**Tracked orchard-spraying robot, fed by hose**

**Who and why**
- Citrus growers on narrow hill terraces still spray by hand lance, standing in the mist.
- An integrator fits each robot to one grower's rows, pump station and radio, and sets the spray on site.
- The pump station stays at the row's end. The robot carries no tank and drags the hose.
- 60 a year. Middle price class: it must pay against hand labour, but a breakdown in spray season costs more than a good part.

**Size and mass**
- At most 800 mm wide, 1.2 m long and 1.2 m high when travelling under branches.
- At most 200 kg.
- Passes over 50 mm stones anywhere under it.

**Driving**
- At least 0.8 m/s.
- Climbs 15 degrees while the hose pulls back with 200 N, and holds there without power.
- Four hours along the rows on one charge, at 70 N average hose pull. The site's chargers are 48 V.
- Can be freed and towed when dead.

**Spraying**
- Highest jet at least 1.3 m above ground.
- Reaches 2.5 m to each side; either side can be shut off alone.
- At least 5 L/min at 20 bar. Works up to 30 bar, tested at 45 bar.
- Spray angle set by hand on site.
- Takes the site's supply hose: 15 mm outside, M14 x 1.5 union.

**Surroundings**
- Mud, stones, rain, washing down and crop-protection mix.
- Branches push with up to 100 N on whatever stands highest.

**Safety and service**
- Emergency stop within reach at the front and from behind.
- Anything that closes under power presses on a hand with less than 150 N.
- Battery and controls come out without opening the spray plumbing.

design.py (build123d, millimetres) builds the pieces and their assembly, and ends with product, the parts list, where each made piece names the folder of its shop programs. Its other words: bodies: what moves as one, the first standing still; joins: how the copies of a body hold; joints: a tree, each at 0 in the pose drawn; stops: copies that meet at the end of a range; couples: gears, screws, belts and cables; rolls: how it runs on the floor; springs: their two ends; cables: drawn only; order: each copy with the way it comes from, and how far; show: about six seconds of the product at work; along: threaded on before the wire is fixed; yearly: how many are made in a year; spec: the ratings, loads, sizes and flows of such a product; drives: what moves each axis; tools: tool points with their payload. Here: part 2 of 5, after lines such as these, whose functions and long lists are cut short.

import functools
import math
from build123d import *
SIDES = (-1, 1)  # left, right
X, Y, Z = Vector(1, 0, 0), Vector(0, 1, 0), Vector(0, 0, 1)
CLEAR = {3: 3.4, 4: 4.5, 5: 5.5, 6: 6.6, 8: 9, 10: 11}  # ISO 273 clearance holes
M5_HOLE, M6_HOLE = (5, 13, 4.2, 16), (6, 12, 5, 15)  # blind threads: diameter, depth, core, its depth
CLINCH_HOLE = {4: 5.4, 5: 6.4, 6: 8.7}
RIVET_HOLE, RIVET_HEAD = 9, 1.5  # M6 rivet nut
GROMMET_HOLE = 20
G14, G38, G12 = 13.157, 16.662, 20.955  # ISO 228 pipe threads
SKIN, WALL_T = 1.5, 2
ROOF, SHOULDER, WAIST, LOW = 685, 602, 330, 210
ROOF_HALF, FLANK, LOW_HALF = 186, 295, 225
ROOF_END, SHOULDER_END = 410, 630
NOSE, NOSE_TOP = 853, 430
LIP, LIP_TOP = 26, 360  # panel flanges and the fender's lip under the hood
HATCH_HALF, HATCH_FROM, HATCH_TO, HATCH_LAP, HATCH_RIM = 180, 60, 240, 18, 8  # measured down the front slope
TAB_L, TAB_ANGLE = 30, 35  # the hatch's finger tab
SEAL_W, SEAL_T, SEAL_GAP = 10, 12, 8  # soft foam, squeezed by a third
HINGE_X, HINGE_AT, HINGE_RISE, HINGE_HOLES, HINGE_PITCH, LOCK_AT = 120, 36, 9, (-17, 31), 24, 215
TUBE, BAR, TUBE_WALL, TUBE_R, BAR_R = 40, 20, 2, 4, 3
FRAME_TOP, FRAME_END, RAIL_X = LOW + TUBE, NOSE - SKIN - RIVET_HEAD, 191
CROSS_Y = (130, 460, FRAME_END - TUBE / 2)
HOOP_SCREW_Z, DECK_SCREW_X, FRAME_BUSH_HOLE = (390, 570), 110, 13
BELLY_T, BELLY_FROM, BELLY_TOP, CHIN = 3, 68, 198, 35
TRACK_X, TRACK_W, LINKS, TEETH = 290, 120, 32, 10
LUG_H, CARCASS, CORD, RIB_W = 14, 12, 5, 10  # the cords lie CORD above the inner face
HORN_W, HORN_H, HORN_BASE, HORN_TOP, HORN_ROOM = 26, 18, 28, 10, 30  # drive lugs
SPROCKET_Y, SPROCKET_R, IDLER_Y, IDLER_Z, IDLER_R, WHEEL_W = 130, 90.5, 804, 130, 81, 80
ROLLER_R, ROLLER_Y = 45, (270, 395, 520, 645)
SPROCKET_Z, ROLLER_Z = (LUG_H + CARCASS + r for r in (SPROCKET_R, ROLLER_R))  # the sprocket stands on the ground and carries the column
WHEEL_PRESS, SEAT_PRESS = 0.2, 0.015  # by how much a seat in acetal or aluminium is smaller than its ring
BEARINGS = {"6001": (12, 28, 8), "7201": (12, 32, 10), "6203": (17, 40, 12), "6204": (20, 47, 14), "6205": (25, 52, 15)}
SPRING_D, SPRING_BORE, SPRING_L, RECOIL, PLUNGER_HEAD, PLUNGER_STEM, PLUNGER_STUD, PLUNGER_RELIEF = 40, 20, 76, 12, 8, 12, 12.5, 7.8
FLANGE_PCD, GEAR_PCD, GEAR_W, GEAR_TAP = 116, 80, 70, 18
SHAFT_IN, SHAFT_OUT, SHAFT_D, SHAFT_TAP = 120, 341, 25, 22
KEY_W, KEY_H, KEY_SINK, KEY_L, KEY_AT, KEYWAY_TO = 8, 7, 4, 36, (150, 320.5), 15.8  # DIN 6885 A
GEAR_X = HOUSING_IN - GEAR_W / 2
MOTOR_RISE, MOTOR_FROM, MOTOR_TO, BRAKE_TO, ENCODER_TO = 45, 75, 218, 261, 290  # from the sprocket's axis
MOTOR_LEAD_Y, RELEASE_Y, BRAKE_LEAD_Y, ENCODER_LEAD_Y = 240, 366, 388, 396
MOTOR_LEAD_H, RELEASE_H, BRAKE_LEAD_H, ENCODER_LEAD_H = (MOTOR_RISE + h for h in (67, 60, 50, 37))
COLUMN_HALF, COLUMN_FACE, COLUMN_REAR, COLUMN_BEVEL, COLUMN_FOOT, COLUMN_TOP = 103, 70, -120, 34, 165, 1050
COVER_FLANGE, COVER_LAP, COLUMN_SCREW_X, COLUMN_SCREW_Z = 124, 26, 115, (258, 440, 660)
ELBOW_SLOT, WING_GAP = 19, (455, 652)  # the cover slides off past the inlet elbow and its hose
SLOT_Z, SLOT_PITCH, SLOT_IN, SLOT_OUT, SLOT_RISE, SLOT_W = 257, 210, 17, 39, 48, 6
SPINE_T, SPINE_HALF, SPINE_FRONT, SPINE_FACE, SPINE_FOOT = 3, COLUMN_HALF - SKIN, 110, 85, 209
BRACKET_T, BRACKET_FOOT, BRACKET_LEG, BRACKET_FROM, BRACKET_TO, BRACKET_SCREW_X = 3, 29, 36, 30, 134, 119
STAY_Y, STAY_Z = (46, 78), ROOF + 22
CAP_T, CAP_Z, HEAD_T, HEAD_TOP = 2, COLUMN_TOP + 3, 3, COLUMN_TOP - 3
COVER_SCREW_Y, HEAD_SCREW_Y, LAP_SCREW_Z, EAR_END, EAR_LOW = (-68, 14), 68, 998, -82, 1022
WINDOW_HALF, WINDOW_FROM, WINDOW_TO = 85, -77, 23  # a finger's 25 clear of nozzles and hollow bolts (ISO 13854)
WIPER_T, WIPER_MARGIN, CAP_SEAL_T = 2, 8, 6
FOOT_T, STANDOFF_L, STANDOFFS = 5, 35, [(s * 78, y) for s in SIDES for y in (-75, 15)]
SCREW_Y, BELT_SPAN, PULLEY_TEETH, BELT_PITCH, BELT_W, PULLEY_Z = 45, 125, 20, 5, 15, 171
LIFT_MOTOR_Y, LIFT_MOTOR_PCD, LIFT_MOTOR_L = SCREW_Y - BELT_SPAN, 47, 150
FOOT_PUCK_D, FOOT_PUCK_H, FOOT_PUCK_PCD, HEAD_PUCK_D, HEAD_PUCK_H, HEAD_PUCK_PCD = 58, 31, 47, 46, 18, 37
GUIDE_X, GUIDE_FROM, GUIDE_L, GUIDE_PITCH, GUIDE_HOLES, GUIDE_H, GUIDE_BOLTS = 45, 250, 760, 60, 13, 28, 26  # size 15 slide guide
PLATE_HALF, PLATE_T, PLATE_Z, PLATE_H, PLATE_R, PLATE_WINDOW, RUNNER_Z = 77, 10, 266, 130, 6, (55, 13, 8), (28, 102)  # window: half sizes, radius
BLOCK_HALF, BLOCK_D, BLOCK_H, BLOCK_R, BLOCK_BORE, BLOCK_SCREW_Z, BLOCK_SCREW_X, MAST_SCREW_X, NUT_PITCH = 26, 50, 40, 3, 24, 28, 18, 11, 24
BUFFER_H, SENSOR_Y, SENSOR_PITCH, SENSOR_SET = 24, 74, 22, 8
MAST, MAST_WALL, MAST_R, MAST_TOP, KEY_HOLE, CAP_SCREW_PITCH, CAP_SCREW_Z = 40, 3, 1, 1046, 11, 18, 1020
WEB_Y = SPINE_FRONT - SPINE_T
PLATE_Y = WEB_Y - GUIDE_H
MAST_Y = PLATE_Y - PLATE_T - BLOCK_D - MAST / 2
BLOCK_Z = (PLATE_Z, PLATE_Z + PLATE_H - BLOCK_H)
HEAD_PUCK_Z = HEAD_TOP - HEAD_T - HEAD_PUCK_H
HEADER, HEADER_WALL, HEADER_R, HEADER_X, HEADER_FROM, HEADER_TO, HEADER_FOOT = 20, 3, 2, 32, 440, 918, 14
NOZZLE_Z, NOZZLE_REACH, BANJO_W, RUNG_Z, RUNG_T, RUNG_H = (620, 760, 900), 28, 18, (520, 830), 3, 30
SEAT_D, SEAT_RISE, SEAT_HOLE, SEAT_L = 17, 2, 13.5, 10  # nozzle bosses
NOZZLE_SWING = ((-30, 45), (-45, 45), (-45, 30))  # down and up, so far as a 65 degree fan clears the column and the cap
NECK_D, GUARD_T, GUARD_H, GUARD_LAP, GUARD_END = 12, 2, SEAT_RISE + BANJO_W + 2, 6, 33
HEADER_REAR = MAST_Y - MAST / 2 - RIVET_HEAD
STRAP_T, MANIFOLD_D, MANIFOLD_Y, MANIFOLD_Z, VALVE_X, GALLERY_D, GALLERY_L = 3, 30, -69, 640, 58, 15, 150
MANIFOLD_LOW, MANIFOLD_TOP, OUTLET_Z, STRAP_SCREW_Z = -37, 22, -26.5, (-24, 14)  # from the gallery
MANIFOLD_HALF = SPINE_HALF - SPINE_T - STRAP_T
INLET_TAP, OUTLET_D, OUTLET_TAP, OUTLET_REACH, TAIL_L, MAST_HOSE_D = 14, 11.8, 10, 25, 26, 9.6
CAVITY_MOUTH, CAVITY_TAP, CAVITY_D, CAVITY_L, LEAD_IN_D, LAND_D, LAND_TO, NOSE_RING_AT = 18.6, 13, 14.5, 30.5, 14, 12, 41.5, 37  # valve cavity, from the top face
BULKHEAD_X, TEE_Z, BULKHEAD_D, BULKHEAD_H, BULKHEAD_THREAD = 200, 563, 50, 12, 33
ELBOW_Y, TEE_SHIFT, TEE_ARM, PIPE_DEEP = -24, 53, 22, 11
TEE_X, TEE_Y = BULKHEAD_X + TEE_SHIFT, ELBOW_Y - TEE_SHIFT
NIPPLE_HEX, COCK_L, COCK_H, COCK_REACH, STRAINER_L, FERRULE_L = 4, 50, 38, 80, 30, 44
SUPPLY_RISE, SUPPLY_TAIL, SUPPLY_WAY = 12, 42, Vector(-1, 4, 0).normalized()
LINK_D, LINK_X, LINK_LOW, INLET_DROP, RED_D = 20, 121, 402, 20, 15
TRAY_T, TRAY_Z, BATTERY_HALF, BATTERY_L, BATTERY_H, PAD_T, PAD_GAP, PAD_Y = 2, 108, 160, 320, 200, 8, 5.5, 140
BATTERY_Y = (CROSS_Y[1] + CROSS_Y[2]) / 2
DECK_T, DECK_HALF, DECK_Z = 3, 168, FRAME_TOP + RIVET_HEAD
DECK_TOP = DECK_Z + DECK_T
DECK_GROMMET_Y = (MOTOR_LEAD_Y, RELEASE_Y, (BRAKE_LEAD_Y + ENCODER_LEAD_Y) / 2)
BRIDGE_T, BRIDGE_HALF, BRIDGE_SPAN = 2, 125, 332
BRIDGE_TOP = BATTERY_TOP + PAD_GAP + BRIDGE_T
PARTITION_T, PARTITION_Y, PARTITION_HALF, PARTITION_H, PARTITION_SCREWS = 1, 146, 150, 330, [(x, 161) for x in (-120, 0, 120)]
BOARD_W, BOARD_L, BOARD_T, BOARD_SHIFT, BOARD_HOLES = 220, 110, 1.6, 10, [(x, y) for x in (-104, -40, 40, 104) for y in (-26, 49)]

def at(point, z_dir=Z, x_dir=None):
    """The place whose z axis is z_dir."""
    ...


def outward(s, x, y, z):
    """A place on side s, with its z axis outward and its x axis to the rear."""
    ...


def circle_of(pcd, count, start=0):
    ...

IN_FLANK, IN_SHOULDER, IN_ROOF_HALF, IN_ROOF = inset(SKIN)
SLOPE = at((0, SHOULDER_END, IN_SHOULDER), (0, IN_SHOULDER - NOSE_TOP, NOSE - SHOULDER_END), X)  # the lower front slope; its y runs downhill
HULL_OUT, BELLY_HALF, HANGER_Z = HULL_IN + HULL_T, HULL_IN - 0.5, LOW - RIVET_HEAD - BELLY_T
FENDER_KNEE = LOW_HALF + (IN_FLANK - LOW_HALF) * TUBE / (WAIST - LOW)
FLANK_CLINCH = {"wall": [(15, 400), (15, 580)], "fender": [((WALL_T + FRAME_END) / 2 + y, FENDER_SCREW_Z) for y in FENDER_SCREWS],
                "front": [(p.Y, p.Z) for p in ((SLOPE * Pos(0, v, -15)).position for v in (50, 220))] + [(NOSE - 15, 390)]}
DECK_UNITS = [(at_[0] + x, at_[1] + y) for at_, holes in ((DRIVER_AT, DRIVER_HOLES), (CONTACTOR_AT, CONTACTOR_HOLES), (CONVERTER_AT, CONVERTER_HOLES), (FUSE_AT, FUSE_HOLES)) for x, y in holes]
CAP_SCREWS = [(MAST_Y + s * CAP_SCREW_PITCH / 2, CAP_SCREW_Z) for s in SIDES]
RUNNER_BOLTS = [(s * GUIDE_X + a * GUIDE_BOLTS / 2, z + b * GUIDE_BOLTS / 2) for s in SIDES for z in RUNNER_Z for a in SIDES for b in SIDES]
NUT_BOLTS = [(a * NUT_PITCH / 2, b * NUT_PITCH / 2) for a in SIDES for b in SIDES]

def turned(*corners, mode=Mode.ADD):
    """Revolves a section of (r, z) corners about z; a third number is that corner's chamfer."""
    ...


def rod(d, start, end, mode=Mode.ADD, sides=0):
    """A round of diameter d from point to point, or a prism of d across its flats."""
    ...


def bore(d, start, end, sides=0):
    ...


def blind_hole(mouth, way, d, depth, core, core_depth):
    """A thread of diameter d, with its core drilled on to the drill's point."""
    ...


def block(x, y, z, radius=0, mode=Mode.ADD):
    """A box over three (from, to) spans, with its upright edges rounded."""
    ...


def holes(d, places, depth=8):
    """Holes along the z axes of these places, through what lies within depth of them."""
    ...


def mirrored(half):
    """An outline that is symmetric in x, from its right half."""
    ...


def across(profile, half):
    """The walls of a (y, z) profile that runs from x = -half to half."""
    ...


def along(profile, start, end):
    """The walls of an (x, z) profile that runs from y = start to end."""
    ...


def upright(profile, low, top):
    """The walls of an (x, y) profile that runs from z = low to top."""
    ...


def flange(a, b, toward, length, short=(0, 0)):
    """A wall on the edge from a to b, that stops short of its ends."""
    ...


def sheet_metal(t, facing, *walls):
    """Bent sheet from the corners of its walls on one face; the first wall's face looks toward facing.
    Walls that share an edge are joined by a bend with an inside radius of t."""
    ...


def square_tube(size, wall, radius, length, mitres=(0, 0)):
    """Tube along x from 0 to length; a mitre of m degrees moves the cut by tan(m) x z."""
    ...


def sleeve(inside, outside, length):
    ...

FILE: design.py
def rear_wall(s):
    """One half of the rear wall, with flanges under the hood's flank and shoulder."""
    inner = COLUMN_HALF - 1
    outline = [(inner, LOW), (LOW_HALF, LOW), (IN_FLANK, WAIST), (IN_FLANK, LIP_TOP), (IN_FLANK - 6, LIP_TOP), (IN_FLANK - 6, LIP_TOP + 2), (IN_FLANK, LIP_TOP + 2),
               (IN_FLANK, IN_SHOULDER), (IN_ROOF_HALF, IN_ROOF), (inner, IN_ROOF)]
    corners = [(s * x, 0, z) for x, z in outline]
    sheet_metal(WALL_T, -Y, corners, flange(*corners[6:8], Y, LIP, (0, 3)), flange(*corners[7:9], Y, LIP, (3, 3)))
    holes(CLEAR[6], PLACES["Column screw"])
    holes(CLINCH_HOLE[6], [outward(s, IN_FLANK, *p) for p in FLANK_CLINCH["wall"]], 3)


def make_left_rear_wall():
    with BuildPart() as wall:
        rear_wall(-1)
    return wall.part


def make_right_rear_wall():
    with BuildPart() as wall:
        rear_wall(1)
        holes(BULKHEAD_THREAD + 0.5, PLACES["Bulkhead fitting"])
    return wall.part


def make_front_panel():
    top, brow, edge, waist = (IN_ROOF_HALF, ROOF_END, IN_ROOF), (IN_FLANK, SHOULDER_END, IN_SHOULDER), (IN_FLANK, NOSE, NOSE_TOP), (IN_FLANK, NOSE, WAIST)
    skirt = [(x, NOSE, z) for x, z in ((FENDER_KNEE, FRAME_TOP), (HULL_OUT, FRAME_TOP), (HULL_OUT, LOW), (10, LOW), (10, FRAME_TOP + 4))]  # follows fender and hull, clear of the tracks and the tow eye
    on = lambda s, p: (s * p[0], *p[1:])
    lips = [lip for s in SIDES for lip in (flange(on(s, top), on(s, brow), -Y, 20, (15, 42)), flange(on(s, brow), on(s, edge), -Z, LIP, (25, 14)),
                                           flange(on(s, edge), on(s, waist), -Y, LIP, (14, LIP_TOP - WAIST + 4)))]
    with BuildPart() as panel:
        sheet_metal(SKIN, Z, mirrored([top, brow]), mirrored([brow, edge]), mirrored([edge, waist, *skirt]), flange(*mirrored([top]), -Y, 17, (12, 12)), *lips)
        with BuildSketch(Plane(SLOPE)):
            with Locations((0, (HATCH_FROM + HATCH_TO) / 2)):
                RectangleRounded(2 * HATCH_HALF, HATCH_TO - HATCH_FROM, 12)
        extrude(amount=-SKIN, mode=Mode.SUBTRACT)
        holes(CLINCH_HOLE[6], [outward(s, IN_FLANK, *p) for s in SIDES for p in FLANK_CLINCH["front"]], 3)
        holes(CLINCH_HOLE[5], PLACES["Hinge nut"][:4], 3)
        holes(CLEAR[6], PLACES["Nose screw"])
        holes(22.3, [STOP, ISOLATOR, CHARGE, RELEASE])
        holes(12.3, PLACES["Antenna"])
    return panel.part


def hatch_outline(margin):
    with BuildSketch(mode=Mode.PRIVATE) as outline:
        with Locations((0, (HATCH_FROM + HATCH_TO) / 2)):
            RectangleRounded(2 * (HATCH_HALF + margin), HATCH_TO - HATCH_FROM + 2 * margin, 12 + margin)
    return outline.sketch


def make_hatch():
    """A shallow pan: its rim keeps it flat on the seal. The lower edge is turned up, for the fingers."""
    corners = mirrored([(HATCH_HALF + HATCH_LAP, y, SKIN) for y in (HATCH_FROM - HATCH_LAP, HATCH_TO + HATCH_LAP)])
    tab = flange(*corners[1:3], Y.rotate(Axis.X, TAB_ANGLE), TAB_L, (5, 5))
    with BuildPart() as hatch:
        sheet_metal(SKIN, Z, corners, tab, *[flange(corners[k - 1], corners[k], -Z, HATCH_RIM, (5, 5)) for k in (0, 1, 3)])
        holes(CLINCH_HOLE[5], [Pos(s * HINGE_X + a * HINGE_PITCH / 2, HINGE_AT + HINGE_HOLES[1], 0) for s in SIDES for a in SIDES])
        with BuildSketch():  # cam lock 19 x 16
            with Locations((0, LOCK_AT)):
                Circle(9.6)
                Rectangle(16.2, 20, mode=Mode.INTERSECT)
        extrude(amount=SKIN, mode=Mode.SUBTRACT)
    return hatch.part


def make_hatch_seal():
    with BuildPart() as seal:
        extrude(hatch_outline(3 + SEAL_W), -SEAL_T)
        extrude(hatch_outline(3), -SEAL_T, mode=Mode.SUBTRACT)
    return seal.part


# ---------------------------------------------------------------- column


def column_plan(margin):
    """The column's octagon, margin inside its outer faces."""
    corner = margin * math.tan(math.pi / 8)
    return mirrored([(COLUMN_FACE - corner, COLUMN_REAR + margin), (COLUMN_HALF - margin, COLUMN_REAR + COLUMN_BEVEL + corner),
                     (COLUMN_HALF - margin, SPINE_FRONT - COLUMN_HALF + SPINE_FACE - corner), (SPINE_FACE - corner, SPINE_FRONT - margin)])


def make_column_cover():
    bevel = COLUMN_REAR + COLUMN_BEVEL
    side = [(bevel, COLUMN_FOOT), (-SKIN, COLUMN_FOOT), (-SKIN, ROOF - 1), (-6, ROOF - 1), (-6, ROOF + 1), (COVER_LAP, ROOF + 1), (COVER_LAP, COLUMN_TOP), (bevel, COLUMN_TOP)]
    wing = [(COLUMN_HALF, COLUMN_FOOT), (COLUMN_HALF + 4, COLUMN_FOOT), (COVER_FLANGE, LOW), (COVER_FLANGE, ROOF - 1), (COLUMN_HALF, ROOF - 1)]
    with BuildPart() as cover:
        sheet_metal(SKIN, X, *upright(mirrored([(COLUMN_HALF, bevel), (COLUMN_FACE, COLUMN_REAR)]), COLUMN_FOOT, COLUMN_TOP),
                    *[[(s * COLUMN_HALF, *p) for p in side] for s in SIDES], *[[(s * x, -SKIN, z) for x, z in wing] for s in SIDES])
        with BuildSketch(Plane.XZ.offset(-COLUMN_REAR)):
            for z in (SLOT_Z + k * SLOT_PITCH for k in range(3)):
                for s in SIDES:
                    SlotCenterPoint((s * (SLOT_IN + SLOT_OUT) / 2, z), (s * SLOT_OUT, z + SLOT_RISE / 2), SLOT_W)
        extrude(amount=-SKIN, mode=Mode.SUBTRACT)
        holes(CLEAR[6], PLACES["Column screw"])
        holes(CLEAR[5], PLACES["Cover screw"] + PLACES["Lap screw"])
        with BuildSketch(Plane.YZ.offset(COLUMN_HALF - SKIN)):
            SlotCenterPoint((0, MANIFOLD_Z), (MANIFOLD_Y, MANIFOLD_Z), ELBOW_SLOT)
            with Locations((0, sum(WING_GAP) / 2)):
                Rectangle(12, WING_GAP[1] - WING_GAP[0])
        extrude(amount=COVER_FLANGE, mode=Mode.SUBTRACT)
    return cover.part


def make_spine():
    bevel, wing_y, wing_top = SPINE_FRONT - SPINE_HALF + SPINE_FACE, WALL_T + SPINE_T, ROOF - 5
    ear = [(EAR_END, COLUMN_TOP), (EAR_END, EAR_LOW), (WALL_T, EAR_LOW)]  # carries the head
    side = [(bevel, SPINE_FOOT), (bevel, COLUMN_TOP), *ear, (WALL_T, wing_top + 4), (12, wing_top + 4), (12, wing_top), (wing_y, wing_top), (wing_y, SPINE_FOOT)]
    with BuildPart() as spine:
        sheet_metal(SPINE_T, X, *upright(mirrored([(SPINE_HALF, bevel), (SPINE_FACE, SPINE_FRONT)]), SPINE_FOOT, COLUMN_TOP), *[[(s * SPINE_HALF, *p) for p in side] for s in SIDES],
                    *[flange((s * SPINE_HALF, wing_y, SPINE_FOOT), (s * SPINE_HALF, wing_y, wing_top), s * X, 26) for s in SIDES])
        holes(CLINCH_HOLE[6], PLACES["Column screw"])
        holes(CLEAR[8], PLACES["Spine bolt"], 4)
        holes(CLINCH_HOLE[4], PLACES["Rail nut"], 4)
        holes(CLINCH_HOLE[5], PLACES["Stay nut"], 4)
        holes(CLEAR[5], PLACES["Cover screw"] + PLACES["Head screw"], 5)
        with BuildSketch(Plane.YZ.offset(-SPINE_HALF)):  # the limit switches are set in slots
            with Locations(*[(p.position.Y, p.position.Z) for p in PLACES["Sensor screw"]]):
                SlotCenterToCenter(SENSOR_SET, CLEAR[3], rotation=90)
        extrude(amount=SPINE_T, mode=Mode.SUBTRACT)
        holes(GROMMET_HOLE, PLACES["Spine grommet"], 4)
    return spine.part


def make_column_foot():
    with BuildPart() as foot:
        with BuildSketch():
            Polygon(*column_plan(SKIN + 0.5), align=None)
            with Locations((0, SCREW_Y)):
                Circle(13.5, mode=Mode.SUBTRACT)
                with PolarLocations(FOOT_PUCK_PCD / 2, 4, 45):
                    Circle(CLEAR[6] / 2, mode=Mode.SUBTRACT)  # wide for M5, to set the screw parallel to the rails
            with Locations((0, LIFT_MOTOR_Y)):  # slotted, to tension the belt; the screws lie clear of its spans
                SlotCenterToCenter(3, 26.4, rotation=90, mode=Mode.SUBTRACT)
                with PolarLocations(LIFT_MOTOR_PCD / 2, 4, rotate=False):
                    SlotCenterToCenter(3, CLEAR[5], rotation=90, mode=Mode.SUBTRACT)
            with Locations(*STANDOFFS):
                Circle(2, mode=Mode.SUBTRACT)  # tapped M4
            with GridLocations(120, 1, 2, 1):  # drains
                Circle(6, mode=Mode.SUBTRACT)
        extrude(amount=-FOOT_T)
    return foot.part


def make_belt_guard():
    half = COLUMN_HALF - SKIN - 1
    corners = [(*p, -SKIN) for p in mirrored([*column_plan(SKIN + 1)[:2], (half, BELLY_FROM - 1)])]
    with BuildPart() as guard:
        sheet_metal(SKIN, -Z, corners, *[flange(*corners[k:k + 2], Z, STANDOFF_L + SKIN - 1, (4, 0) if k == 1 else (0, 4)) for k in (1, 3)])
        holes(CLEAR[4], [Pos(*p, 0) for p in STANDOFFS], 2)
        holes(8, [Pos(s * 60, 0, 0) for s in SIDES], 2)  # drains
    return guard.part


def make_column_head():
    half, rear = SPINE_HALF - SPINE_T, COLUMN_REAR + SKIN
    corners = [(*p, 0) for p in mirrored([(COLUMN_FACE - 2, rear), (half, rear + 31), (half, 88), (80, WEB_Y - 1)])]
    with BuildPart() as head:
        sheet_metal(HEAD_T, Z, corners, *[flange(corners[a], corners[b], -Z, 23, (8, 8)) for a, b in ((7, 0), (1, 2), (5, 6))])
        block((-WINDOW_HALF, WINDOW_HALF), (WINDOW_FROM, WINDOW_TO), (-HEAD_T, 0), 4, Mode.SUBTRACT)
        holes(CLEAR[5], [Pos(x, SCREW_Y + y, 0) for x, y in circle_of(HEAD_PUCK_PCD, 4, 45)], 4)  # wide for M4, to set the screw parallel to the rails
        holes(CLINCH_HOLE[5], [Pos(0, 0, -HEAD_TOP) * p for p in PLACES["Head nut"]], 4)
    return head.part


def make_mast_wiper():
    """A rubber apron over the head's window. It follows mast, headers and nozzles closely, and yields to a finger; what drips past it falls behind the mast, away from screw and rails."""
    mast, header, nozzle, bolt = MAST / 2 + 7.5, HEADER_X + HEADER / 2 + GUARD_T + 1, HEADER_X + NOZZLE_REACH + 1.5, HEADER_X - 12
    front, step, rung = MAST_Y + MAST / 2 + 0.5, HEADER_REAR + HEADER + 0.5, HEADER_REAR - RUNG_T - 4
    neck, rear = HEADER_REAR - SEAT_RISE - 1 - BANJO_W / 2, HEADER_REAR - SEAT_RISE - BANJO_W - 9
    with BuildPart() as wiper:
        with BuildSketch():
            Polygon(*column_plan(WIPER_MARGIN), align=None)
            Polygon(*mirrored([(bolt, rung), (bolt, rear), (header, rear), (header, neck - NECK_D / 2 - 1), (nozzle, neck - NECK_D / 2 - 1), (nozzle, neck + NECK_D / 2 + 1), (header, neck + NECK_D / 2 + 1),
                               (header, step), (mast, step), (mast, front)]), align=None, mode=Mode.SUBTRACT)
            with Locations((0, SCREW_Y)), PolarLocations(HEAD_PUCK_PCD / 2, 4, 45):
                Circle(4.5, mode=Mode.SUBTRACT)
        extrude(amount=WIPER_T)
    return wiper.part


def make_cap_seal():
    """A ring of soft foam, which the lowered cap squeezes by a third."""
    with BuildPart() as seal:
        with BuildSketch():
            Polygon(*column_plan(WIPER_MARGIN), align=None)
            Polygon(*column_plan(WIPER_MARGIN + SEAL_W), align=None, mode=Mode.SUBTRACT)
        extrude(amount=CAP_SEAL_T)
    return seal.part


def make_column_cap():
    with BuildPart() as cap:
        with BuildSketch() as plan:
            Polygon(*column_plan(0), align=None)
            fillet(plan.vertices(), 3)
        extrude(amount=CAP_T)
    return cap.part


def make_cap_bracket():
    half, drop = MAST / 2 + RIVET_HEAD + CAP_T, CAP_Z - CAP_SCREW_Z
    with BuildPart() as bracket:
        sheet_metal(CAP_T, X, *along(mirrored([(half, -drop - 9), (half, 0)]), -MAST / 2 + 2, MAST / 2 - 2))
        holes(CLEAR[6], [at((0, y - MAST_Y, -drop), X) for y, _ in CAP_SCREWS], MAST)
    return bracket.part


def roof_bracket(s):
    leg = [(BRACKET_FROM, ROOF), (BRACKET_TO, ROOF), (BRACKET_TO, ROOF + 18), (STAY_Y[1] + 14, ROOF + BRACKET_LEG), (BRACKET_FROM, ROOF + BRACKET_LEG)]
    corners = [(s * SPINE_HALF, *p) for p in leg]
    sheet_metal(BRACKET_T, -s * X, corners, flange(*corners[:2], s * X, BRACKET_FOOT))
    holes(CLEAR[6], PLACES["Bracket screw"], 4)
    holes(CLEAR[5], PLACES["Stay screw"], 4)


def make_left_roof_bracket():
    with BuildPart() as bracket:
        roof_bracket(-1)
    return bracket.part


def make_right_roof_bracket():
    with BuildPart() as bracket:
        roof_bracket(1)
    return bracket.part


# ---------------------------------------------------------------- lift and mast


def make_thrust_housing():
    outside, width = BEARINGS["7201"][1] - SEAT_PRESS, BEARINGS["7201"][2]
    with BuildPart() as housing:
        turned((outside / 2, 0, 0.5), (FOOT_PUCK_D / 2, 0, 0.5), (FOOT_PUCK_D / 2, FOOT_PUCK_H, 1), (12, FOOT_PUCK_H, 0.5), (12, FOOT_PUCK_H - 7), (10, FOOT_PUCK_H - 7),  # seat of the 16 x 24 x 7 seal
               (10, 2 * width + 2), (13.5, 2 * width + 2), (13.5, 2 * width), (outside / 2, 2 * width))
        for p in circle_of(FOOT_PUCK_PCD, 4, 45):
            blind_hole((*p, 0), Z, *M5_HOLE)
    return housing.part


def make_steady_housing():
    outside = BEARINGS["6001"][1] - SEAT_PRESS
    with BuildPart() as housing:
        turned((outside / 2, 0, 0.5), (HEAD_PUCK_D / 2, 0, 0.5), (HEAD_PUCK_D / 2, HEAD_PUCK_H, 0.5), (outside / 2, HEAD_PUCK_H, 0.5))
        for p in circle_of(HEAD_PUCK_PCD, 4, 45):
            blind_hole((*p, HEAD_PUCK_H), -Z, 4, 11, 3.3, 14)
    return housing.part


PLATE_SCREWS = [(s * BLOCK_SCREW_X, z - PLATE_Z + BLOCK_SCREW_Z) for z in BLOCK_Z for s in SIDES]


def make_carriage_plate():
    with BuildPart() as plate:
        with BuildSketch():
            with Locations((0, PLATE_H / 2)):
                RectangleRounded(2 * PLATE_HALF, PLATE_H, PLATE_R)
                RectangleRounded(2 * PLATE_WINDOW[0], 2 * PLATE_WINDOW[1], PLATE_WINDOW[2], mode=Mode.SUBTRACT)
            with Locations(*RUNNER_BOLTS):
                Circle(CLEAR[4] / 2, mode=Mode.SUBTRACT)
            with Locations(*PLATE_SCREWS):
                Circle(CLEAR[6] / 2, mode=Mode.SUBTRACT)
        extrude(amount=PLATE_T)
    return plate.part


BLOCK_FRONT = PLATE_Y - PLATE_T - SCREW_Y


def make_nut_block():
    with BuildPart() as nut_block:
        block((-BLOCK_HALF, BLOCK_HALF), (BLOCK_FRONT - BLOCK_D, BLOCK_FRONT), (0, BLOCK_H), BLOCK_R)
        bore(BLOCK_BORE, 0, BLOCK_H)
        for p in NUT_BOLTS:
            blind_hole((*p, 0), Z, *M5_HOLE)
        for s in SIDES:
            blind_hole((s * BLOCK_SCREW_X, BLOCK_FRONT, BLOCK_SCREW_Z), -Y, *M6_HOLE)
            blind_hole((s * MAST_SCREW_X, BLOCK_FRONT - BLOCK_D, BLOCK_SCREW_Z), Y, *M6_HOLE)
    return nut_block.part


def make_mast():
    """Lies along x, with its rear face toward +z."""
    with BuildPart() as mast:
        square_tube(MAST, MAST_WALL, MAST_R, MAST_TOP - PLATE_Z)
        for d, face in ((CLEAR[6], -MAST / 2), (KEY_HOLE, MAST / 2)):  # the screws pass the rear wall and clamp the front one
            holes(d, [Pos(z - PLATE_Z + BLOCK_SCREW_Z, s * MAST_SCREW_X, face) for z in BLOCK_Z for s in SIDES])
        holes(RIVET_HOLE, [Pos(z - PLATE_Z, 0, MAST / 2) for z in RUNG_Z])
        holes(RIVET_HOLE, [at((z - PLATE_Z, 0, MAST_Y - y), Y) for y, z in CAP_SCREWS], MAST)
    return mast.part


def make_header():
    with BuildPart() as header:
        square_tube(HEADER, HEADER_WALL, HEADER_R, HEADER_TO - HEADER_FROM)
        holes(SEAT_HOLE, [Pos(z - HEADER_FROM, 0, HEADER / 2) for z in NOZZLE_Z])
    return header.part


def make_nozzle_boss():
    r, low = SEAT_HOLE / 2 - 0.05, SEAT_RISE - SEAT_L
    with BuildPart() as boss:
        turned((5, low), (r, low, 0.5), (r, 0), (SEAT_D / 2, 0), (SEAT_D / 2, SEAT_RISE, 0.3), (5, SEAT_RISE))  # tapped M10 x 1
    return boss.part


def make_header_lid():
    with BuildPart() as lid:
        block((-9, 9), (-9, 9), (0, RUNG_T), 1.5)
    return lid.part


def make_header_foot():
    with BuildPart() as foot:
        block((-HEADER / 2, HEADER / 2), (-HEADER / 2, HEADER / 2), (0, HEADER_FOOT))
        bore(G14, 0, HEADER_FOOT)  # tapped G1/4
    return foot.part


def make_header_rung():
    with BuildPart() as rung:
        block((-HEADER_X, HEADER_X), (-RUNG_H / 2, RUNG_H / 2), (0, RUNG_T), 2)
        bore(CLEAR[6], 0, RUNG_T)
    return rung.part


def make_nozzle_guard():
    """Keeps twigs off the nozzles; the ends of its notches stop their swing."""
    notch_end = lambda swing: (HEADER / 2 + GUARD_T) * math.tan(swing) + math.copysign(NECK_D / 2, swing) / math.cos(swing)
    with BuildPart() as guard:
        block((NOZZLE_Z[0] - GUARD_END, NOZZLE_Z[-1] + GUARD_END), (-GUARD_LAP, GUARD_H), (0, GUARD_T), 3)
        for z, swings in zip(NOZZLE_Z, NOZZLE_SWING):
            block([z + notch_end(math.radians(swing)) for swing in swings], (0, 2 * BANJO_W), (0, GUARD_T), 1, Mode.SUBTRACT)
    return guard.part


CONE = math.tan(math.radians(60))  # depth per mm of radius in the cavity's two cones
LEAD_IN_AT = CAVITY_L + 0.3 * (CAVITY_D - LEAD_IN_D)


def make_manifold():
    cone, floor = (CAVITY_MOUTH - 16) / 2 * CONE, MANIFOLD_TOP - OUTLET_Z
    with BuildPart() as cavity:  # cone for the body ring, M16 x 1.5, lead-in, and the reamed land for the nose ring below the gallery
        turned((0, 0), (CAVITY_MOUTH / 2, 0), (8, cone), (8, CAVITY_TAP), (CAVITY_D / 2, CAVITY_TAP), (CAVITY_D / 2, CAVITY_L), (LEAD_IN_D / 2, LEAD_IN_AT),
               (LAND_D / 2, LEAD_IN_AT + (LEAD_IN_D - LAND_D) / 2 * CONE), (LAND_D / 2, LAND_TO), (OUTLET_D / 2, LAND_TO), (OUTLET_D / 2, floor), (0, floor + 0.3 * OUTLET_D))
    with BuildPart() as manifold:
        block((-MANIFOLD_HALF, MANIFOLD_HALF), (-MANIFOLD_D / 2, MANIFOLD_D / 2), (MANIFOLD_LOW, MANIFOLD_TOP))
        blind_hole((MANIFOLD_HALF, 0, 0), -X, G38, INLET_TAP, GALLERY_D, GALLERY_L)  # inlet G3/8
        for s in SIDES:
            add(at((s * VALVE_X, 0, MANIFOLD_TOP), -Z) * cavity.part, mode=Mode.SUBTRACT)
            blind_hole((s * VALVE_X, -MANIFOLD_D / 2, OUTLET_Z), Y, G14, OUTLET_TAP, OUTLET_D, MANIFOLD_D / 2 - 2)  # outlet G1/4
            for z in STRAP_SCREW_Z:
                blind_hole((s * MANIFOLD_HALF, 0, z), -s * X, 5, 10, 4.2, 13)
    return manifold.part


def make_manifold_strap():
    with BuildPart() as strap:
        block((-MANIFOLD_D / 2 + 1, 28 - MANIFOLD_Y), (STRAP_SCREW_Z[0] - 7, STRAP_SCREW_Z[1] + 7), (0, STRAP_T), 3)
        bore(18, 0, STRAP_T)
        holes(CLEAR[5], [Pos(0, z, 0) for z in STRAP_SCREW_Z])
    return strap.part


# ---------------------------------------------------------------- carriers of the electrics


def make_deck():
    with BuildPart() as deck:
        block((-DECK_HALF, DECK_HALF), (SPINE_FRONT + 4, CROSS_Y[1] + TUBE / 2), (0, DECK_T), 6)
        holes(CLEAR[6], [Pos(s * DECK_SCREW_X, y, 0) for s in SIDES for y in CROSS_Y[:2]])
        holes(CLINCH_HOLE[5], [Pos(*p, 0) for p in DECK_UNITS + PARTITION_SCREWS])
        holes(GROMMET_HOLE, [Pos(s * GEAR_X, y, 0) for s in SIDES for y in DECK_GROMMET_Y])
    return deck.part


def make_partition():
    face = [(PARTITION_HALF, PARTITION_Y, 0), (PARTITION_HALF, PARTITION_Y, PARTITION_H)]
    with BuildPart() as partition:
        sheet_metal(PARTITION_T, -Y, mirrored(face), flange(*mirrored(face[:1]), Y, LIP, (4, 4)), *[flange(*[(s * p[0], *p[1:]) for p in face], Y, 12, (4, 0)) for s in SIDES])
        holes(CLEAR[5], [Pos(*p, 0) for p in PARTITION_SCREWS], 2)
    return partition.part


def make_battery_bridge():
    rear, front = BATTERY_Y - BRIDGE_SPAN / 2, BATTERY_Y + BRIDGE_SPAN / 2
    profile = [(CROSS_Y[1] - 12, DECK_TOP + BRIDGE_T), (rear, DECK_TOP + BRIDGE_T), (rear, BRIDGE_TOP), (front, BRIDGE_TOP), (front, DECK_Z + BRIDGE_T), (CROSS_Y[2] + 12, DECK_Z + BRIDGE_T)]
    with BuildPart() as bridge:
        sheet_metal(BRIDGE_T, Z, *across(profile, BRIDGE_HALF))
        holes(CLEAR[6], PLACES["Bridge screw"])
        holes(CLEAR[4], PLACES["Box mount"])
    return bridge.part


def make_battery_pad():
    """A strip of foam beside each leg of the bridge, squeezed by 31%."""
    with BuildPart() as pad:
        block((-80, 80), (-10, 10), (-PAD_T, 0), 5)
    return pad.part


def make_main_board():
    with BuildPart() as board:
        block((-BOARD_W / 2, BOARD_W / 2), (-BOARD_L / 2, BOARD_L / 2), (0, BOARD_T))
        holes(3.2, [Pos(*p, 0) for p in BOARD_HOLES])
    return board.part


# ---------------------------------------------------------------- bought: running gear

TRACK_WHEELS = [(SPROCKET_Y, SPROCKET_Z, SPROCKET_R), (ROLLER_Y[-1], ROLLER_Z, ROLLER_R), (IDLER_Y, IDLER_Z, IDLER_R)]


def loop(wheels, rise):
    """The edges of a band that lies rise above its wheels, counter-clockwise from the first wheel's rearmost point."""
    angles = [math.atan2(b[1] - a[1], b[0] - a[0]) - math.acos((a[2] - b[2]) / math.dist(a[:2], b[:2])) for a, b in zip(wheels, wheels[1:] + wheels[:1])]
    on = lambda w, angle: Vector(w[0] + (w[2] + rise) * math.cos(angle), w[1] + (w[2] + rise) * math.sin(angle))
    arc = lambda w, start, end: Edge.make_three_point_arc(on(w, start), on(w, start + (end - start) % math.tau / 2), on(w, end))
    edges, start = [], math.pi
    for wheel, following, angle in zip(wheels, wheels[1:] + wheels[:1], angles):
        edges += [arc(wheel, start, angle), Edge.make_line(on(wheel, angle), on(following, angle))]
        start = angle
    return [*edges, arc(wheels[0], start, math.pi)]


def stations(edges, count):
    """Point and heading at even steps along a loop."""
    pitch, found, run = sum(e.length for e in edges) / count, [], 0
    for edge in edges:
        while len(found) < count and len(found) * pitch < run + edge.length:
            share = (len(found) * pitch - run) / edge.length
            found.append((edge.position_at(share), edge.tangent_at(share)))
        run += edge.length
    return found

def make_track():
    """Endless rubber track: chevron lugs right across a centre rib, drive lugs inside."""
    band = lambda rise: Plane.YZ * Face(Wire(loop(TRACK_WHEELS, rise)))
    tread = CARCASS - CORD
    with BuildPart() as lug:  # y along the track, z outward from the cords
        for height, half, edge in ((tread - 5, 17, TRACK_W / 2), (tread + LUG_H, 11, TRACK_W / 2 - 3)):
            ridge = [(0, -7), (16, -7), (36, 7), (edge, 7)]
            with BuildSketch(Plane.XY.offset(height)):
                Polygon(*mirrored([(x, y - half) for x, y in ridge[1:]] + [(x, y + half) for x, y in ridge[:0:-1]]), align=None)
        loft(ruled=True)
    with BuildPart() as horn:
        with BuildSketch(Plane.YZ):
            Polygon(*mirrored([(HORN_BASE / 2, 0), (HORN_BASE / 2, -CORD), (HORN_TOP / 2, -CORD - HORN_H)]), align=None)
        extrude(amount=HORN_W / 2, both=True)
    links = [at((0, p.X, p.Y), (0, way.Y, -way.X), -X) for p, way in stations(loop(TRACK_WHEELS, CORD), LINKS)]
    with BuildPart() as track:
        extrude(band(CARCASS), TRACK_W / 2, both=True)
        extrude(band(CARCASS + LUG_H - 3), RIB_W / 2, both=True)
        add([link * lug.part for link in links])
        block((-TRACK_W, TRACK_W), (0, 2 * IDLER_Y), (-LUG_H, 0), mode=Mode.SUBTRACT)
        extrude(band(0), TRACK_W, both=True, mode=Mode.SUBTRACT)
        add([link * horn.part for link in links])
    return track.part


def make_bearing_inner(size):
    inside, outside, width = BEARINGS[size]
    with BuildPart() as ring:
        sleeve(inside, inside + 0.32 * (outside - inside), width)
    return ring.part


def make_bearing_outer(size):
    """The outer ring with its balls and seals."""
    inside, outside, width = BEARINGS[size]
    lip, rim = (inside + 0.32 * (outside - inside)) / 2 + 0.05, (outside - 0.25 * (outside - inside)) / 2
    with BuildPart() as ring:
        turned((lip, 0.3), (rim, 0.3), (rim, 0), (outside / 2, 0, 0.3), (outside / 2, width, 0.3), (rim, width), (rim, width - 0.3), (lip, width - 0.3))
    return ring.part


def make_shaft_seal(inside, outside):
    r, rim, w = inside / 2, outside / 2, (outside - inside) / 2
    with BuildPart() as seal:
        turned((r, 7), (rim, 7), (rim, 0), (rim - w / 4, 0), (rim - w / 4, 5), (r + w / 3, 5), (r + w / 3, 1), (r + w / 8, 1), (r, 2), (r + w / 8, 4), (r + w / 8, 5.5))
    return seal.part


def make_recoil_spring():
    with BuildPart() as spring:
        rod(SPRING_D, 0, SPRING_L)
        bore(SPRING_BORE, 0, SPRING_L)
    return spring.part


def make_circlip():
    with BuildPart() as clip:
        with BuildSketch():
            Circle(27.5)
            with Locations((0, -0.8)):
                Circle(23.6, mode=Mode.SUBTRACT)
            with Locations((0, -25)):
                Rectangle(7.6, 12, mode=Mode.SUBTRACT)
        extrude(amount=2)
    return clip.part


def make_key():
    with BuildPart() as key:
        with BuildSketch():
            SlotOverall(KEY_L, KEY_W)
        extrude(amount=KEY_H)
    return key.part


GEAR_TAPS = [(s, y, z) for s in SIDES for y, z in circle_of(GEAR_PCD, 4)]


def make_gearbox():
    with BuildPart() as case:
        with BuildSketch(Plane.YZ):
            Circle(50)
            with Locations((15, MOTOR_RISE)):
                RectangleRounded(90, 90, 18)
        extrude(amount=GEAR_W / 2, both=True)
        rod(100, (0, 60, MOTOR_RISE), (0, MOTOR_FROM, MOTOR_RISE))
        rod(51.9, (-GEAR_W / 2 - 3, 0, 0), (GEAR_W / 2 + 3, 0, 0))  # pilots
        bore(40.1, (-GEAR_W, 0, 0), (GEAR_W, 0, 0))
        bore(90, (-12.1, 0, 0), (12.1, 0, 0))
        for s, y, z in GEAR_TAPS:
            bore(8, (s * GEAR_W / 2, y, z), (s * (GEAR_W / 2 - GEAR_TAP), y, z))
    return case.part


def make_gearbox_output():
    with BuildPart() as output:
        rod(40, (-GEAR_W / 2, 0, 0), (GEAR_W / 2, 0, 0))
        rod(88, (-12, 0, 0), (12, 0, 0))
        bore(SHAFT_D + 0.02, (-GEAR_W, 0, 0), (GEAR_W, 0, 0))
        block((-GEAR_W, GEAR_W), (-KEYWAY_TO, 0), (-KEY_W / 2, KEY_W / 2), mode=Mode.SUBTRACT)
    return output.part


def make_drive_motor():
    with BuildPart() as motor:
        rod(90, (0, MOTOR_FROM, MOTOR_RISE), (0, MOTOR_TO, MOTOR_RISE))
        for y in (MOTOR_FROM, MOTOR_TO - 12):
            rod(100, (0, y, MOTOR_RISE), (0, y + 12, MOTOR_RISE))
        with BuildSketch(Plane.XZ.offset(-MOTOR_FROM - 12)):  # cooling ribs
            with Locations((0, MOTOR_RISE)), PolarLocations(46, 16):
                Rectangle(6, 4)
        extrude(amount=MOTOR_FROM - MOTOR_TO + 24)
        lead = MOTOR_LEAD_Y - SPROCKET_Y
        block((-18, 18), (lead - 18, lead + 18), (MOTOR_RISE + 35, MOTOR_LEAD_H - 10), 4)
        rod(16, (0, lead, MOTOR_LEAD_H - 10), (0, lead, MOTOR_LEAD_H))
    return motor.part


def make_drive_brake():
    with BuildPart() as brake:
        rod(80, (0, MOTOR_TO, MOTOR_RISE), (0, MOTOR_TO + 14, MOTOR_RISE))
        rod(87, (0, MOTOR_TO + 14, MOTOR_RISE), (0, BRAKE_TO, MOTOR_RISE))
        for d, y, top in ((8, RELEASE_Y, RELEASE_H), (5.5, BRAKE_LEAD_Y, BRAKE_LEAD_H)):  # the release cable's adjuster, and the lead
            rod(d, (0, y - SPROCKET_Y, MOTOR_RISE), (0, y - SPROCKET_Y, top))
    return brake.part


def make_drive_encoder():
    with BuildPart() as encoder:
        rod(58, (0, BRAKE_TO, MOTOR_RISE), (0, ENCODER_TO, MOTOR_RISE))
        rod(8, (0, ENCODER_LEAD_Y - SPROCKET_Y, MOTOR_RISE), (0, ENCODER_LEAD_Y - SPROCKET_Y, ENCODER_LEAD_H))
    return encoder.part


# ---------------------------------------------------------------- bought: lift


def guide_section(length, play):
    half, waist = 7.5 + play, 5.5 + play
    with BuildPart(mode=Mode.PRIVATE) as bar:
        with BuildSketch(Plane.YZ):
            Polygon(*mirrored([(half, -play), (half, 6.75), (waist, 8.7), (waist, 10.2), (half, 12), (half, 14.25 + play), (half - 0.75, 15 + play)]), align=None)
        extrude(amount=length / 2, both=True)
    return bar.part


def make_guide_rail():
    with BuildPart() as rail:
        add(guide_section(GUIDE_L, 0))
        with Locations((0, 0, 15)), GridLocations(GUIDE_PITCH, 1, GUIDE_HOLES, 1):
            CounterBoreHole(CLEAR[4] / 2, 3.75, 5.3)
    return rail.part


RUNNER_TAPS = [(a * GUIDE_BOLTS / 2, b * GUIDE_BOLTS / 2) for a in SIDES for b in SIDES]


def make_guide_runner():
    with BuildPart() as runner:
        block((-19.7, 19.7), (-17, 17), (4.3, GUIDE_H))
        block((-30.7, 30.7), (-16.5, 16.5), (4.3, GUIDE_H - 1.2))  # end caps
        add(guide_section(70, 0.15), mode=Mode.SUBTRACT)
        holes(4, [Pos(*p, GUIDE_H) for p in RUNNER_TAPS], 5)
    return runner.part


PULLEY_L, PULLEY_HUB, PULLEY_R = 28, 8, PULLEY_TEETH * BELT_PITCH / math.tau
THREAD_FROM, THREAD_TO = SPINE_FOOT + 2 * BEARINGS["7201"][2], HEAD_PUCK_Z + 4


def make_lead_screw():
    """Tr16 x 4 with machined ends and a plain collar for the seal; z = 0 is the foot plate's top."""
    low, start, end = (z - SPINE_FOOT for z in (PULLEY_Z, THREAD_FROM, THREAD_TO))
    with BuildPart() as screw:
        turned((0, low), (5, low, 0.5), (5, low + PULLEY_L), (6, low + PULLEY_L), (6, start), (8, start), (8, end), (6, end), (6, end + 9, 0.5), (0, end + 9))
    return screw.part


def make_lead_nut():
    with BuildPart() as nut:
        turned((8.05, -8), (22, -8), (22, 0), (BLOCK_BORE / 2 - 0.03, 0), (BLOCK_BORE / 2 - 0.03, 34, 0.5), (8.05, 34))
        holes(CLEAR[5], [Pos(*p, 0) for p in NUT_BOLTS])
    return nut.part


def make_lift_motor():
    with BuildPart() as motor:
        turned((5.05, -3), (13, -3), (13, 0), (28, 0, 0.5), (28, 48), (26, 48), (26, LIFT_MOTOR_L - 24), (20, LIFT_MOTOR_L - 24), (20, LIFT_MOTOR_L, 2), (0, LIFT_MOTOR_L),
               (0, 20.1), (16, 20.1), (16, 11.9), (5.05, 11.9))
        holes(5, [Pos(*p, 0) for p in circle_of(LIFT_MOTOR_PCD, 4)], 13)
    return motor.part


def make_lift_motor_shaft():
    with BuildPart() as shaft:
        turned((0, PULLEY_Z - SPINE_FOOT), (5, PULLEY_Z - SPINE_FOOT, 0.5), (5, 12), (15, 12), (15, 20), (0, 20))
    return shaft.part


def make_pulley():
    with BuildPart() as pulley:
        with BuildSketch(Plane.XY.offset(PULLEY_HUB)):
            Circle(PULLEY_R - 0.57)
            with PolarLocations(PULLEY_R - 1.2, PULLEY_TEETH):
                Circle(1.55, mode=Mode.SUBTRACT)
        extrude(amount=PULLEY_L - PULLEY_HUB)
        rod(23, 0, PULLEY_HUB)
        for z in (PULLEY_HUB, PULLEY_L - 1.5):
            rod(36, z, z + 1.5)
        bore(10, 0, PULLEY_L)
        for way in (X, Y):
            bore(4, 4 * Z, 4 * Z + 12 * way)
    return pulley.part


def make_pulley_set_screw():
    with BuildPart() as screw:
        turned((0, -6), (2, -6, 0.5), (2, 0), (0, 0))
        bore(2, 0, -2, 6)
    return screw.part


def make_belt():
    with BuildPart() as belt:
        with BuildSketch():
            SlotCenterToCenter(BELT_SPAN, 2 * (PULLEY_R + 1.17), rotation=90)
            SlotCenterToCenter(BELT_SPAN, 2 * (PULLEY_R - 0.57), rotation=90, mode=Mode.SUBTRACT)
            with GridLocations(2 * (PULLEY_R - 1.1), BELT_PITCH, 2, BELT_SPAN // BELT_PITCH - 6):  # teeth of the free spans
                Circle(1.4)
        extrude(amount=BELT_W / 2, both=True)
    return belt.part


def make_buffer():
    with BuildPart() as buffer:
        sleeve(20, 34, BUFFER_H)
    return buffer.part


def make_limit_switch():
    with BuildPart() as switch:
        block((-18, 18), (-9, 9), (0, 18), 2)
        holes(3, [Pos(s * SENSOR_PITCH / 2, 0, 0) for s in SIDES], 9)
    return switch.part


# ---------------------------------------------------------------- bought: liquid


def make_nozzle():
    """Banjo body with strainer, anti-drip valve and a ceramic fan tip along x."""
    mid = BANJO_W / 2
    with BuildPart() as nozzle:
        rod(22, 0, BANJO_W)
        rod(NECK_D, (0, 0, mid), (NOZZLE_REACH - 4, 0, mid))
        rod(10, (NOZZLE_REACH - 4, 0, mid), (NOZZLE_REACH, 0, mid), sides=6)
        bore(10.1, 0, BANJO_W)
        bore(14, mid - 4, mid + 4)
        bore(5, (0, 0, mid), (NOZZLE_REACH - 3, 0, mid))
        bore(1.2, (0, 0, mid), (NOZZLE_REACH, 0, mid))
        block((NOZZLE_REACH - 2, NOZZLE_REACH), (-6, 6), (mid - 0.8, mid + 0.8), mode=Mode.SUBTRACT)
    return nozzle.part


HOLLOW_BOLT_L = BANJO_W + 2 + SEAT_L


def make_hollow_bolt():
    with BuildPart() as bolt:
        rod(14, 0, 6, sides=6)
        turned((0, 0), (5, 0), (5, -HOLLOW_BOLT_L, 0.6), (0, -HOLLOW_BOLT_L))
        bore(5, -HOLLOW_BOLT_L, -6)
        bore(3.5, (-6, 0, -1 - BANJO_W / 2), (6, 0, -1 - BANJO_W / 2))
    return bolt.part


def make_banjo_washer():
    with BuildPart() as washer:
        turned((5.1, -0.1), (8, -0.1), (8, 1.1), (5.1, 1.1))  # squeezed to 1
    return washer.part


def make_hose_tail():
    with BuildPart() as tail:
        rod(17, 0, 6, sides=6)
        turned((0, -8), (G14 / 2, -8, 0.6), (G14 / 2, 0), (4.5, 0), (4.5, 8), (6.2, 8, 0.8), (6.2, TAIL_L, 0.8), (0, TAIL_L))  # with its crimped ferrule
        bore(4, -8, TAIL_L)
    return tail.part


def make_outlet_elbow():
    """G1/4 male along -z, with its crimped ferrule along x."""
    corner = Z * OUTLET_REACH
    with BuildPart() as elbow:
        rod(17, 0, 6, sides=6)
        turned((0, -8), (G14 / 2, -8, 0.6), (G14 / 2, 0), (6, 0), (6, OUTLET_REACH + 6, 1), (0, OUTLET_REACH + 6))
        rod(9, corner, corner + X * 8)
        rod(12.4, corner + X * 8, corner + X * TAIL_L)
        bore(4.5, -8, OUTLET_REACH + 3)
        bore(4, corner, corner + X * TAIL_L)
    return elbow.part


def make_solenoid_valve():
    """2/2 cartridge, shut at rest; drawn with its way open from the side ports to the nose."""
    nose, r, ring = 0.5 - LAND_TO, LAND_D / 2 - 0.05, -NOSE_RING_AT
    with BuildPart() as valve:
        rod(22, 0, 8, sides=6)
        turned((0, nose), (r, nose, 0.5), (r, ring - 1), (4.75, ring - 1), (4.75, ring + 1), (r, ring + 1), (r, ring + 4), (4.5, ring + 5), (4.5, -12), (8, -12), (8, -3.5), (7, -2.5),
               (7, 8), (15, 8, 1), (15, 46, 1), (7, 46), (7, 53, 1), (0, 53))
        bore(4, nose, 4 - MANIFOLD_TOP)
        bore(3, (0, -7, -MANIFOLD_TOP), (0, 7, -MANIFOLD_TOP))
    return valve.part


def make_o_ring(inside, cord):
    with BuildPart() as ring:
        Torus((inside + cord) / 2, cord / 2)
    return ring.part


INLET_OUT = LINK_X - MANIFOLD_HALF


def make_inlet_elbow():
    """G3/8 long male into the manifold along -z, G3/8 female along x."""
    with BuildPart() as elbow:
        rod(G38, -11, 10)
        block((-11, 11), (-11, 11), (10, INLET_OUT + 11), 2)
        rod(21, (0, 0, INLET_OUT), (INLET_DROP, 0, INLET_OUT))
        bore(10, -11, INLET_OUT + 6)
        bore(9, (0, 0, INLET_OUT), (INLET_DROP, 0, INLET_OUT))
        bore(G38, (INLET_DROP - PIPE_DEEP, 0, INLET_OUT), (INLET_DROP, 0, INLET_OUT))
    return elbow.part


def make_hose_end():
    """G3/8 swivel stud with its crimped ferrule along +z."""
    with BuildPart() as end:
        rod(24, 0, 9, sides=6)
        turned((0, -10), (G38 / 2, -10, 0.8), (G38 / 2, 0), (9, 0), (9, 13), (12, 13, 1), (12, FERRULE_L, 1), (LINK_D / 2, FERRULE_L), (LINK_D / 2, FERRULE_L - 20), (0, FERRULE_L - 20))
        bore(9, -10, FERRULE_L)
    return end.part


LINK_ENDS = (Vector(TEE_X, TEE_Y, TEE_Z - TEE_ARM - STRAINER_L), Vector(LINK_X, MANIFOLD_Y, MANIFOLD_Z - INLET_DROP))


def make_link_hose():
    """Hangs in a U in the xz plane, from the strainer at the origin."""
    span = LINK_ENDS[1] - LINK_ENDS[0]
    width, start = math.hypot(span.X, span.Y), 20 - FERRULE_L
    knee = LINK_LOW + width / 2 - LINK_ENDS[0].Z
    with BuildPart() as hose:
        with BuildLine(Plane.XZ) as path:
            Line((0, start), (0, knee))
            ThreePointArc((0, knee), (width / 2, knee - width / 2), (width, knee))
            Line((width, knee), (width, span.Z + start))
        with BuildSketch(Plane.XY.offset(start)):
            Circle(LINK_D / 2)
            Circle(5, mode=Mode.SUBTRACT)
        sweep(path=path.line)
    return hose.part


def make_strainer():
    """G1/2 male above, G3/8 female below."""
    with BuildPart() as strainer:
        rod(G12, -PIPE_DEEP + 1, 0)
        rod(25, 0, STRAINER_L)
        for z in (0, STRAINER_L - 16):
            rod(28, z + 1, z + 9, sides=6)
        bore(12, -PIPE_DEEP, STRAINER_L)
        bore(G38, STRAINER_L - PIPE_DEEP, STRAINER_L)
    return strainer.part


def make_tee():
    with BuildPart() as tee:
        rod(26, -TEE_ARM, TEE_ARM)
        rod(25, (0, 0, 0), X * (TEE_ARM + 4))
        for end in (Z * TEE_ARM, Z * -TEE_ARM, X * (TEE_ARM + 4)):
            rod(29, end - end.normalized() * 5, end)
        bore(15, -TEE_ARM, TEE_ARM)
        bore(14, (0, 0, 0), X * (TEE_ARM + 4))
        for end in (Z * TEE_ARM, Z * -TEE_ARM, X * (TEE_ARM + 4)):
            bore(G12, end - end.normalized() * PIPE_DEEP, end)
    return tee.part


def make_nipple():
    with BuildPart() as nipple:
        rod(G12, 1 - PIPE_DEEP, NIPPLE_HEX + PIPE_DEEP - 1)
        rod(24, 0, NIPPLE_HEX, sides=6)
        bore(14, -PIPE_DEEP, NIPPLE_HEX + PIPE_DEEP)
    return nipple.part


WALL_ELBOW_WAY, WALL_ELBOW_L = Vector(1, 0, 1).normalized(), TEE_SHIFT * math.sqrt(2) - TEE_ARM - 4 + PIPE_DEEP - 1
WALL_ELBOW_IN = ELBOW_Y + BULKHEAD_H - PIPE_DEEP + 1


def make_wall_elbow():
    """45 degrees, G1/2 male at both ends; the origin is its corner."""
    with BuildPart() as elbow:
        with BuildLine(Plane.XZ) as path:
            FilletPolyline((0, WALL_ELBOW_IN), (0, 0), (WALL_ELBOW_WAY.X * WALL_ELBOW_L, WALL_ELBOW_WAY.Z * WALL_ELBOW_L), radius=22)
        with BuildSketch(Plane.XY.offset(WALL_ELBOW_IN)):
            Circle(G12 / 2)
            Circle(7, mode=Mode.SUBTRACT)
        sweep(path=path.line)
    return elbow.part


def make_bulkhead_fitting():
    with BuildPart() as fitting:
        turned((0, -20), (BULKHEAD_THREAD / 2, -20, 1), (BULKHEAD_THREAD / 2, 0), (BULKHEAD_D / 2, 0), (BULKHEAD_D / 2, 4), (0, 4))
        rod(41, 4, BULKHEAD_H, sides=6)
        bore(11, -20, BULKHEAD_H)
        bore(G12, BULKHEAD_H - PIPE_DEEP, BULKHEAD_H)
        bore(G14, -20, -8)
    return fitting.part


def make_pressure_sensor():
    with BuildPart() as sensor:
        rod(22, 0, 9, sides=6)
        turned((0, -11), (G14 / 2, -11, 0.6), (G14 / 2, 0), (10.5, 0), (10.5, 44, 1), (6, 44), (6, 58), (0, 58))
        bore(3, -11, 0)
    return sensor.part


def make_ball_valve():
    with BuildPart() as body:
        rod(29, X * -14, X * 14)
        for s in SIDES:
            rod(26, X * s * 13, X * s * COCK_L / 2, sides=6)
        rod(15, 0, 25)
        bore(14, X * -COCK_L, X * COCK_L)
        for s in SIDES:
            bore(G12, X * s * (COCK_L / 2 - PIPE_DEEP), X * s * COCK_L / 2)
        Sphere(10.6, mode=Mode.SUBTRACT)
        bore(8.1, 0, COCK_H)
    return body.part


def make_valve_lever():
    """Ball, stem and lever, drawn shut: the lever and the ball's way lie across the pipe."""
    with BuildPart() as lever:
        Sphere(10.5)
        rod(8, 0, 34)
        bore(14, Y * -12, Y * 12)
        with BuildSketch(Plane.YZ):
            Polygon((8, 25.3), (-12, 25.3), (-24, COCK_H - 4), (-COCK_REACH + 2, COCK_H - 4), (-COCK_REACH + 2, COCK_H - 1.5), (-23, COCK_H - 1.5), (-11, 27.8), (8, 27.8), align=None)
        extrude(amount=7, both=True)
        rod(12, 27.8, 32, sides=6)
    return lever.part


def make_valve_grip():
    with BuildPart() as grip:
        block((-9, 9), (-COCK_REACH, -34), (COCK_H - 5.5, COCK_H), 4)
        block((-6.96, 6.96), (-COCK_REACH + 2, -30), (COCK_H - 4, COCK_H - 1.5), mode=Mode.SUBTRACT)
    return grip.part


def make_supply_elbow():
    """Swivel elbow, G1/2 male below, with the M14 x 1.5 union of the supply hose along x."""
    with BuildPart() as elbow:
        rod(G12, 1 - PIPE_DEEP, 0)
        rod(24, 0, 5, sides=6)
        block((-10, 10), (-10, 10), (5, SUPPLY_RISE + 10), 5)
        rod(13, Z * SUPPLY_RISE + X * 8, Z * SUPPLY_RISE + X * 20)
        rod(19, Z * SUPPLY_RISE + X * 14, Z * SUPPLY_RISE + X * 26, sides=6)
        rod(18, Z * SUPPLY_RISE + X * 26, Z * SUPPLY_RISE + X * SUPPLY_TAIL)
        bore(11, -PIPE_DEEP, SUPPLY_RISE + 6)
        bore(9, Z * SUPPLY_RISE, Z * SUPPLY_RISE + X * SUPPLY_TAIL)
    return elbow.part


# ---------------------------------------------------------------- bought: electrics

POLE_X, POLE_Y, POLE_H = 145, 28 - BATTERY_L / 2, 14
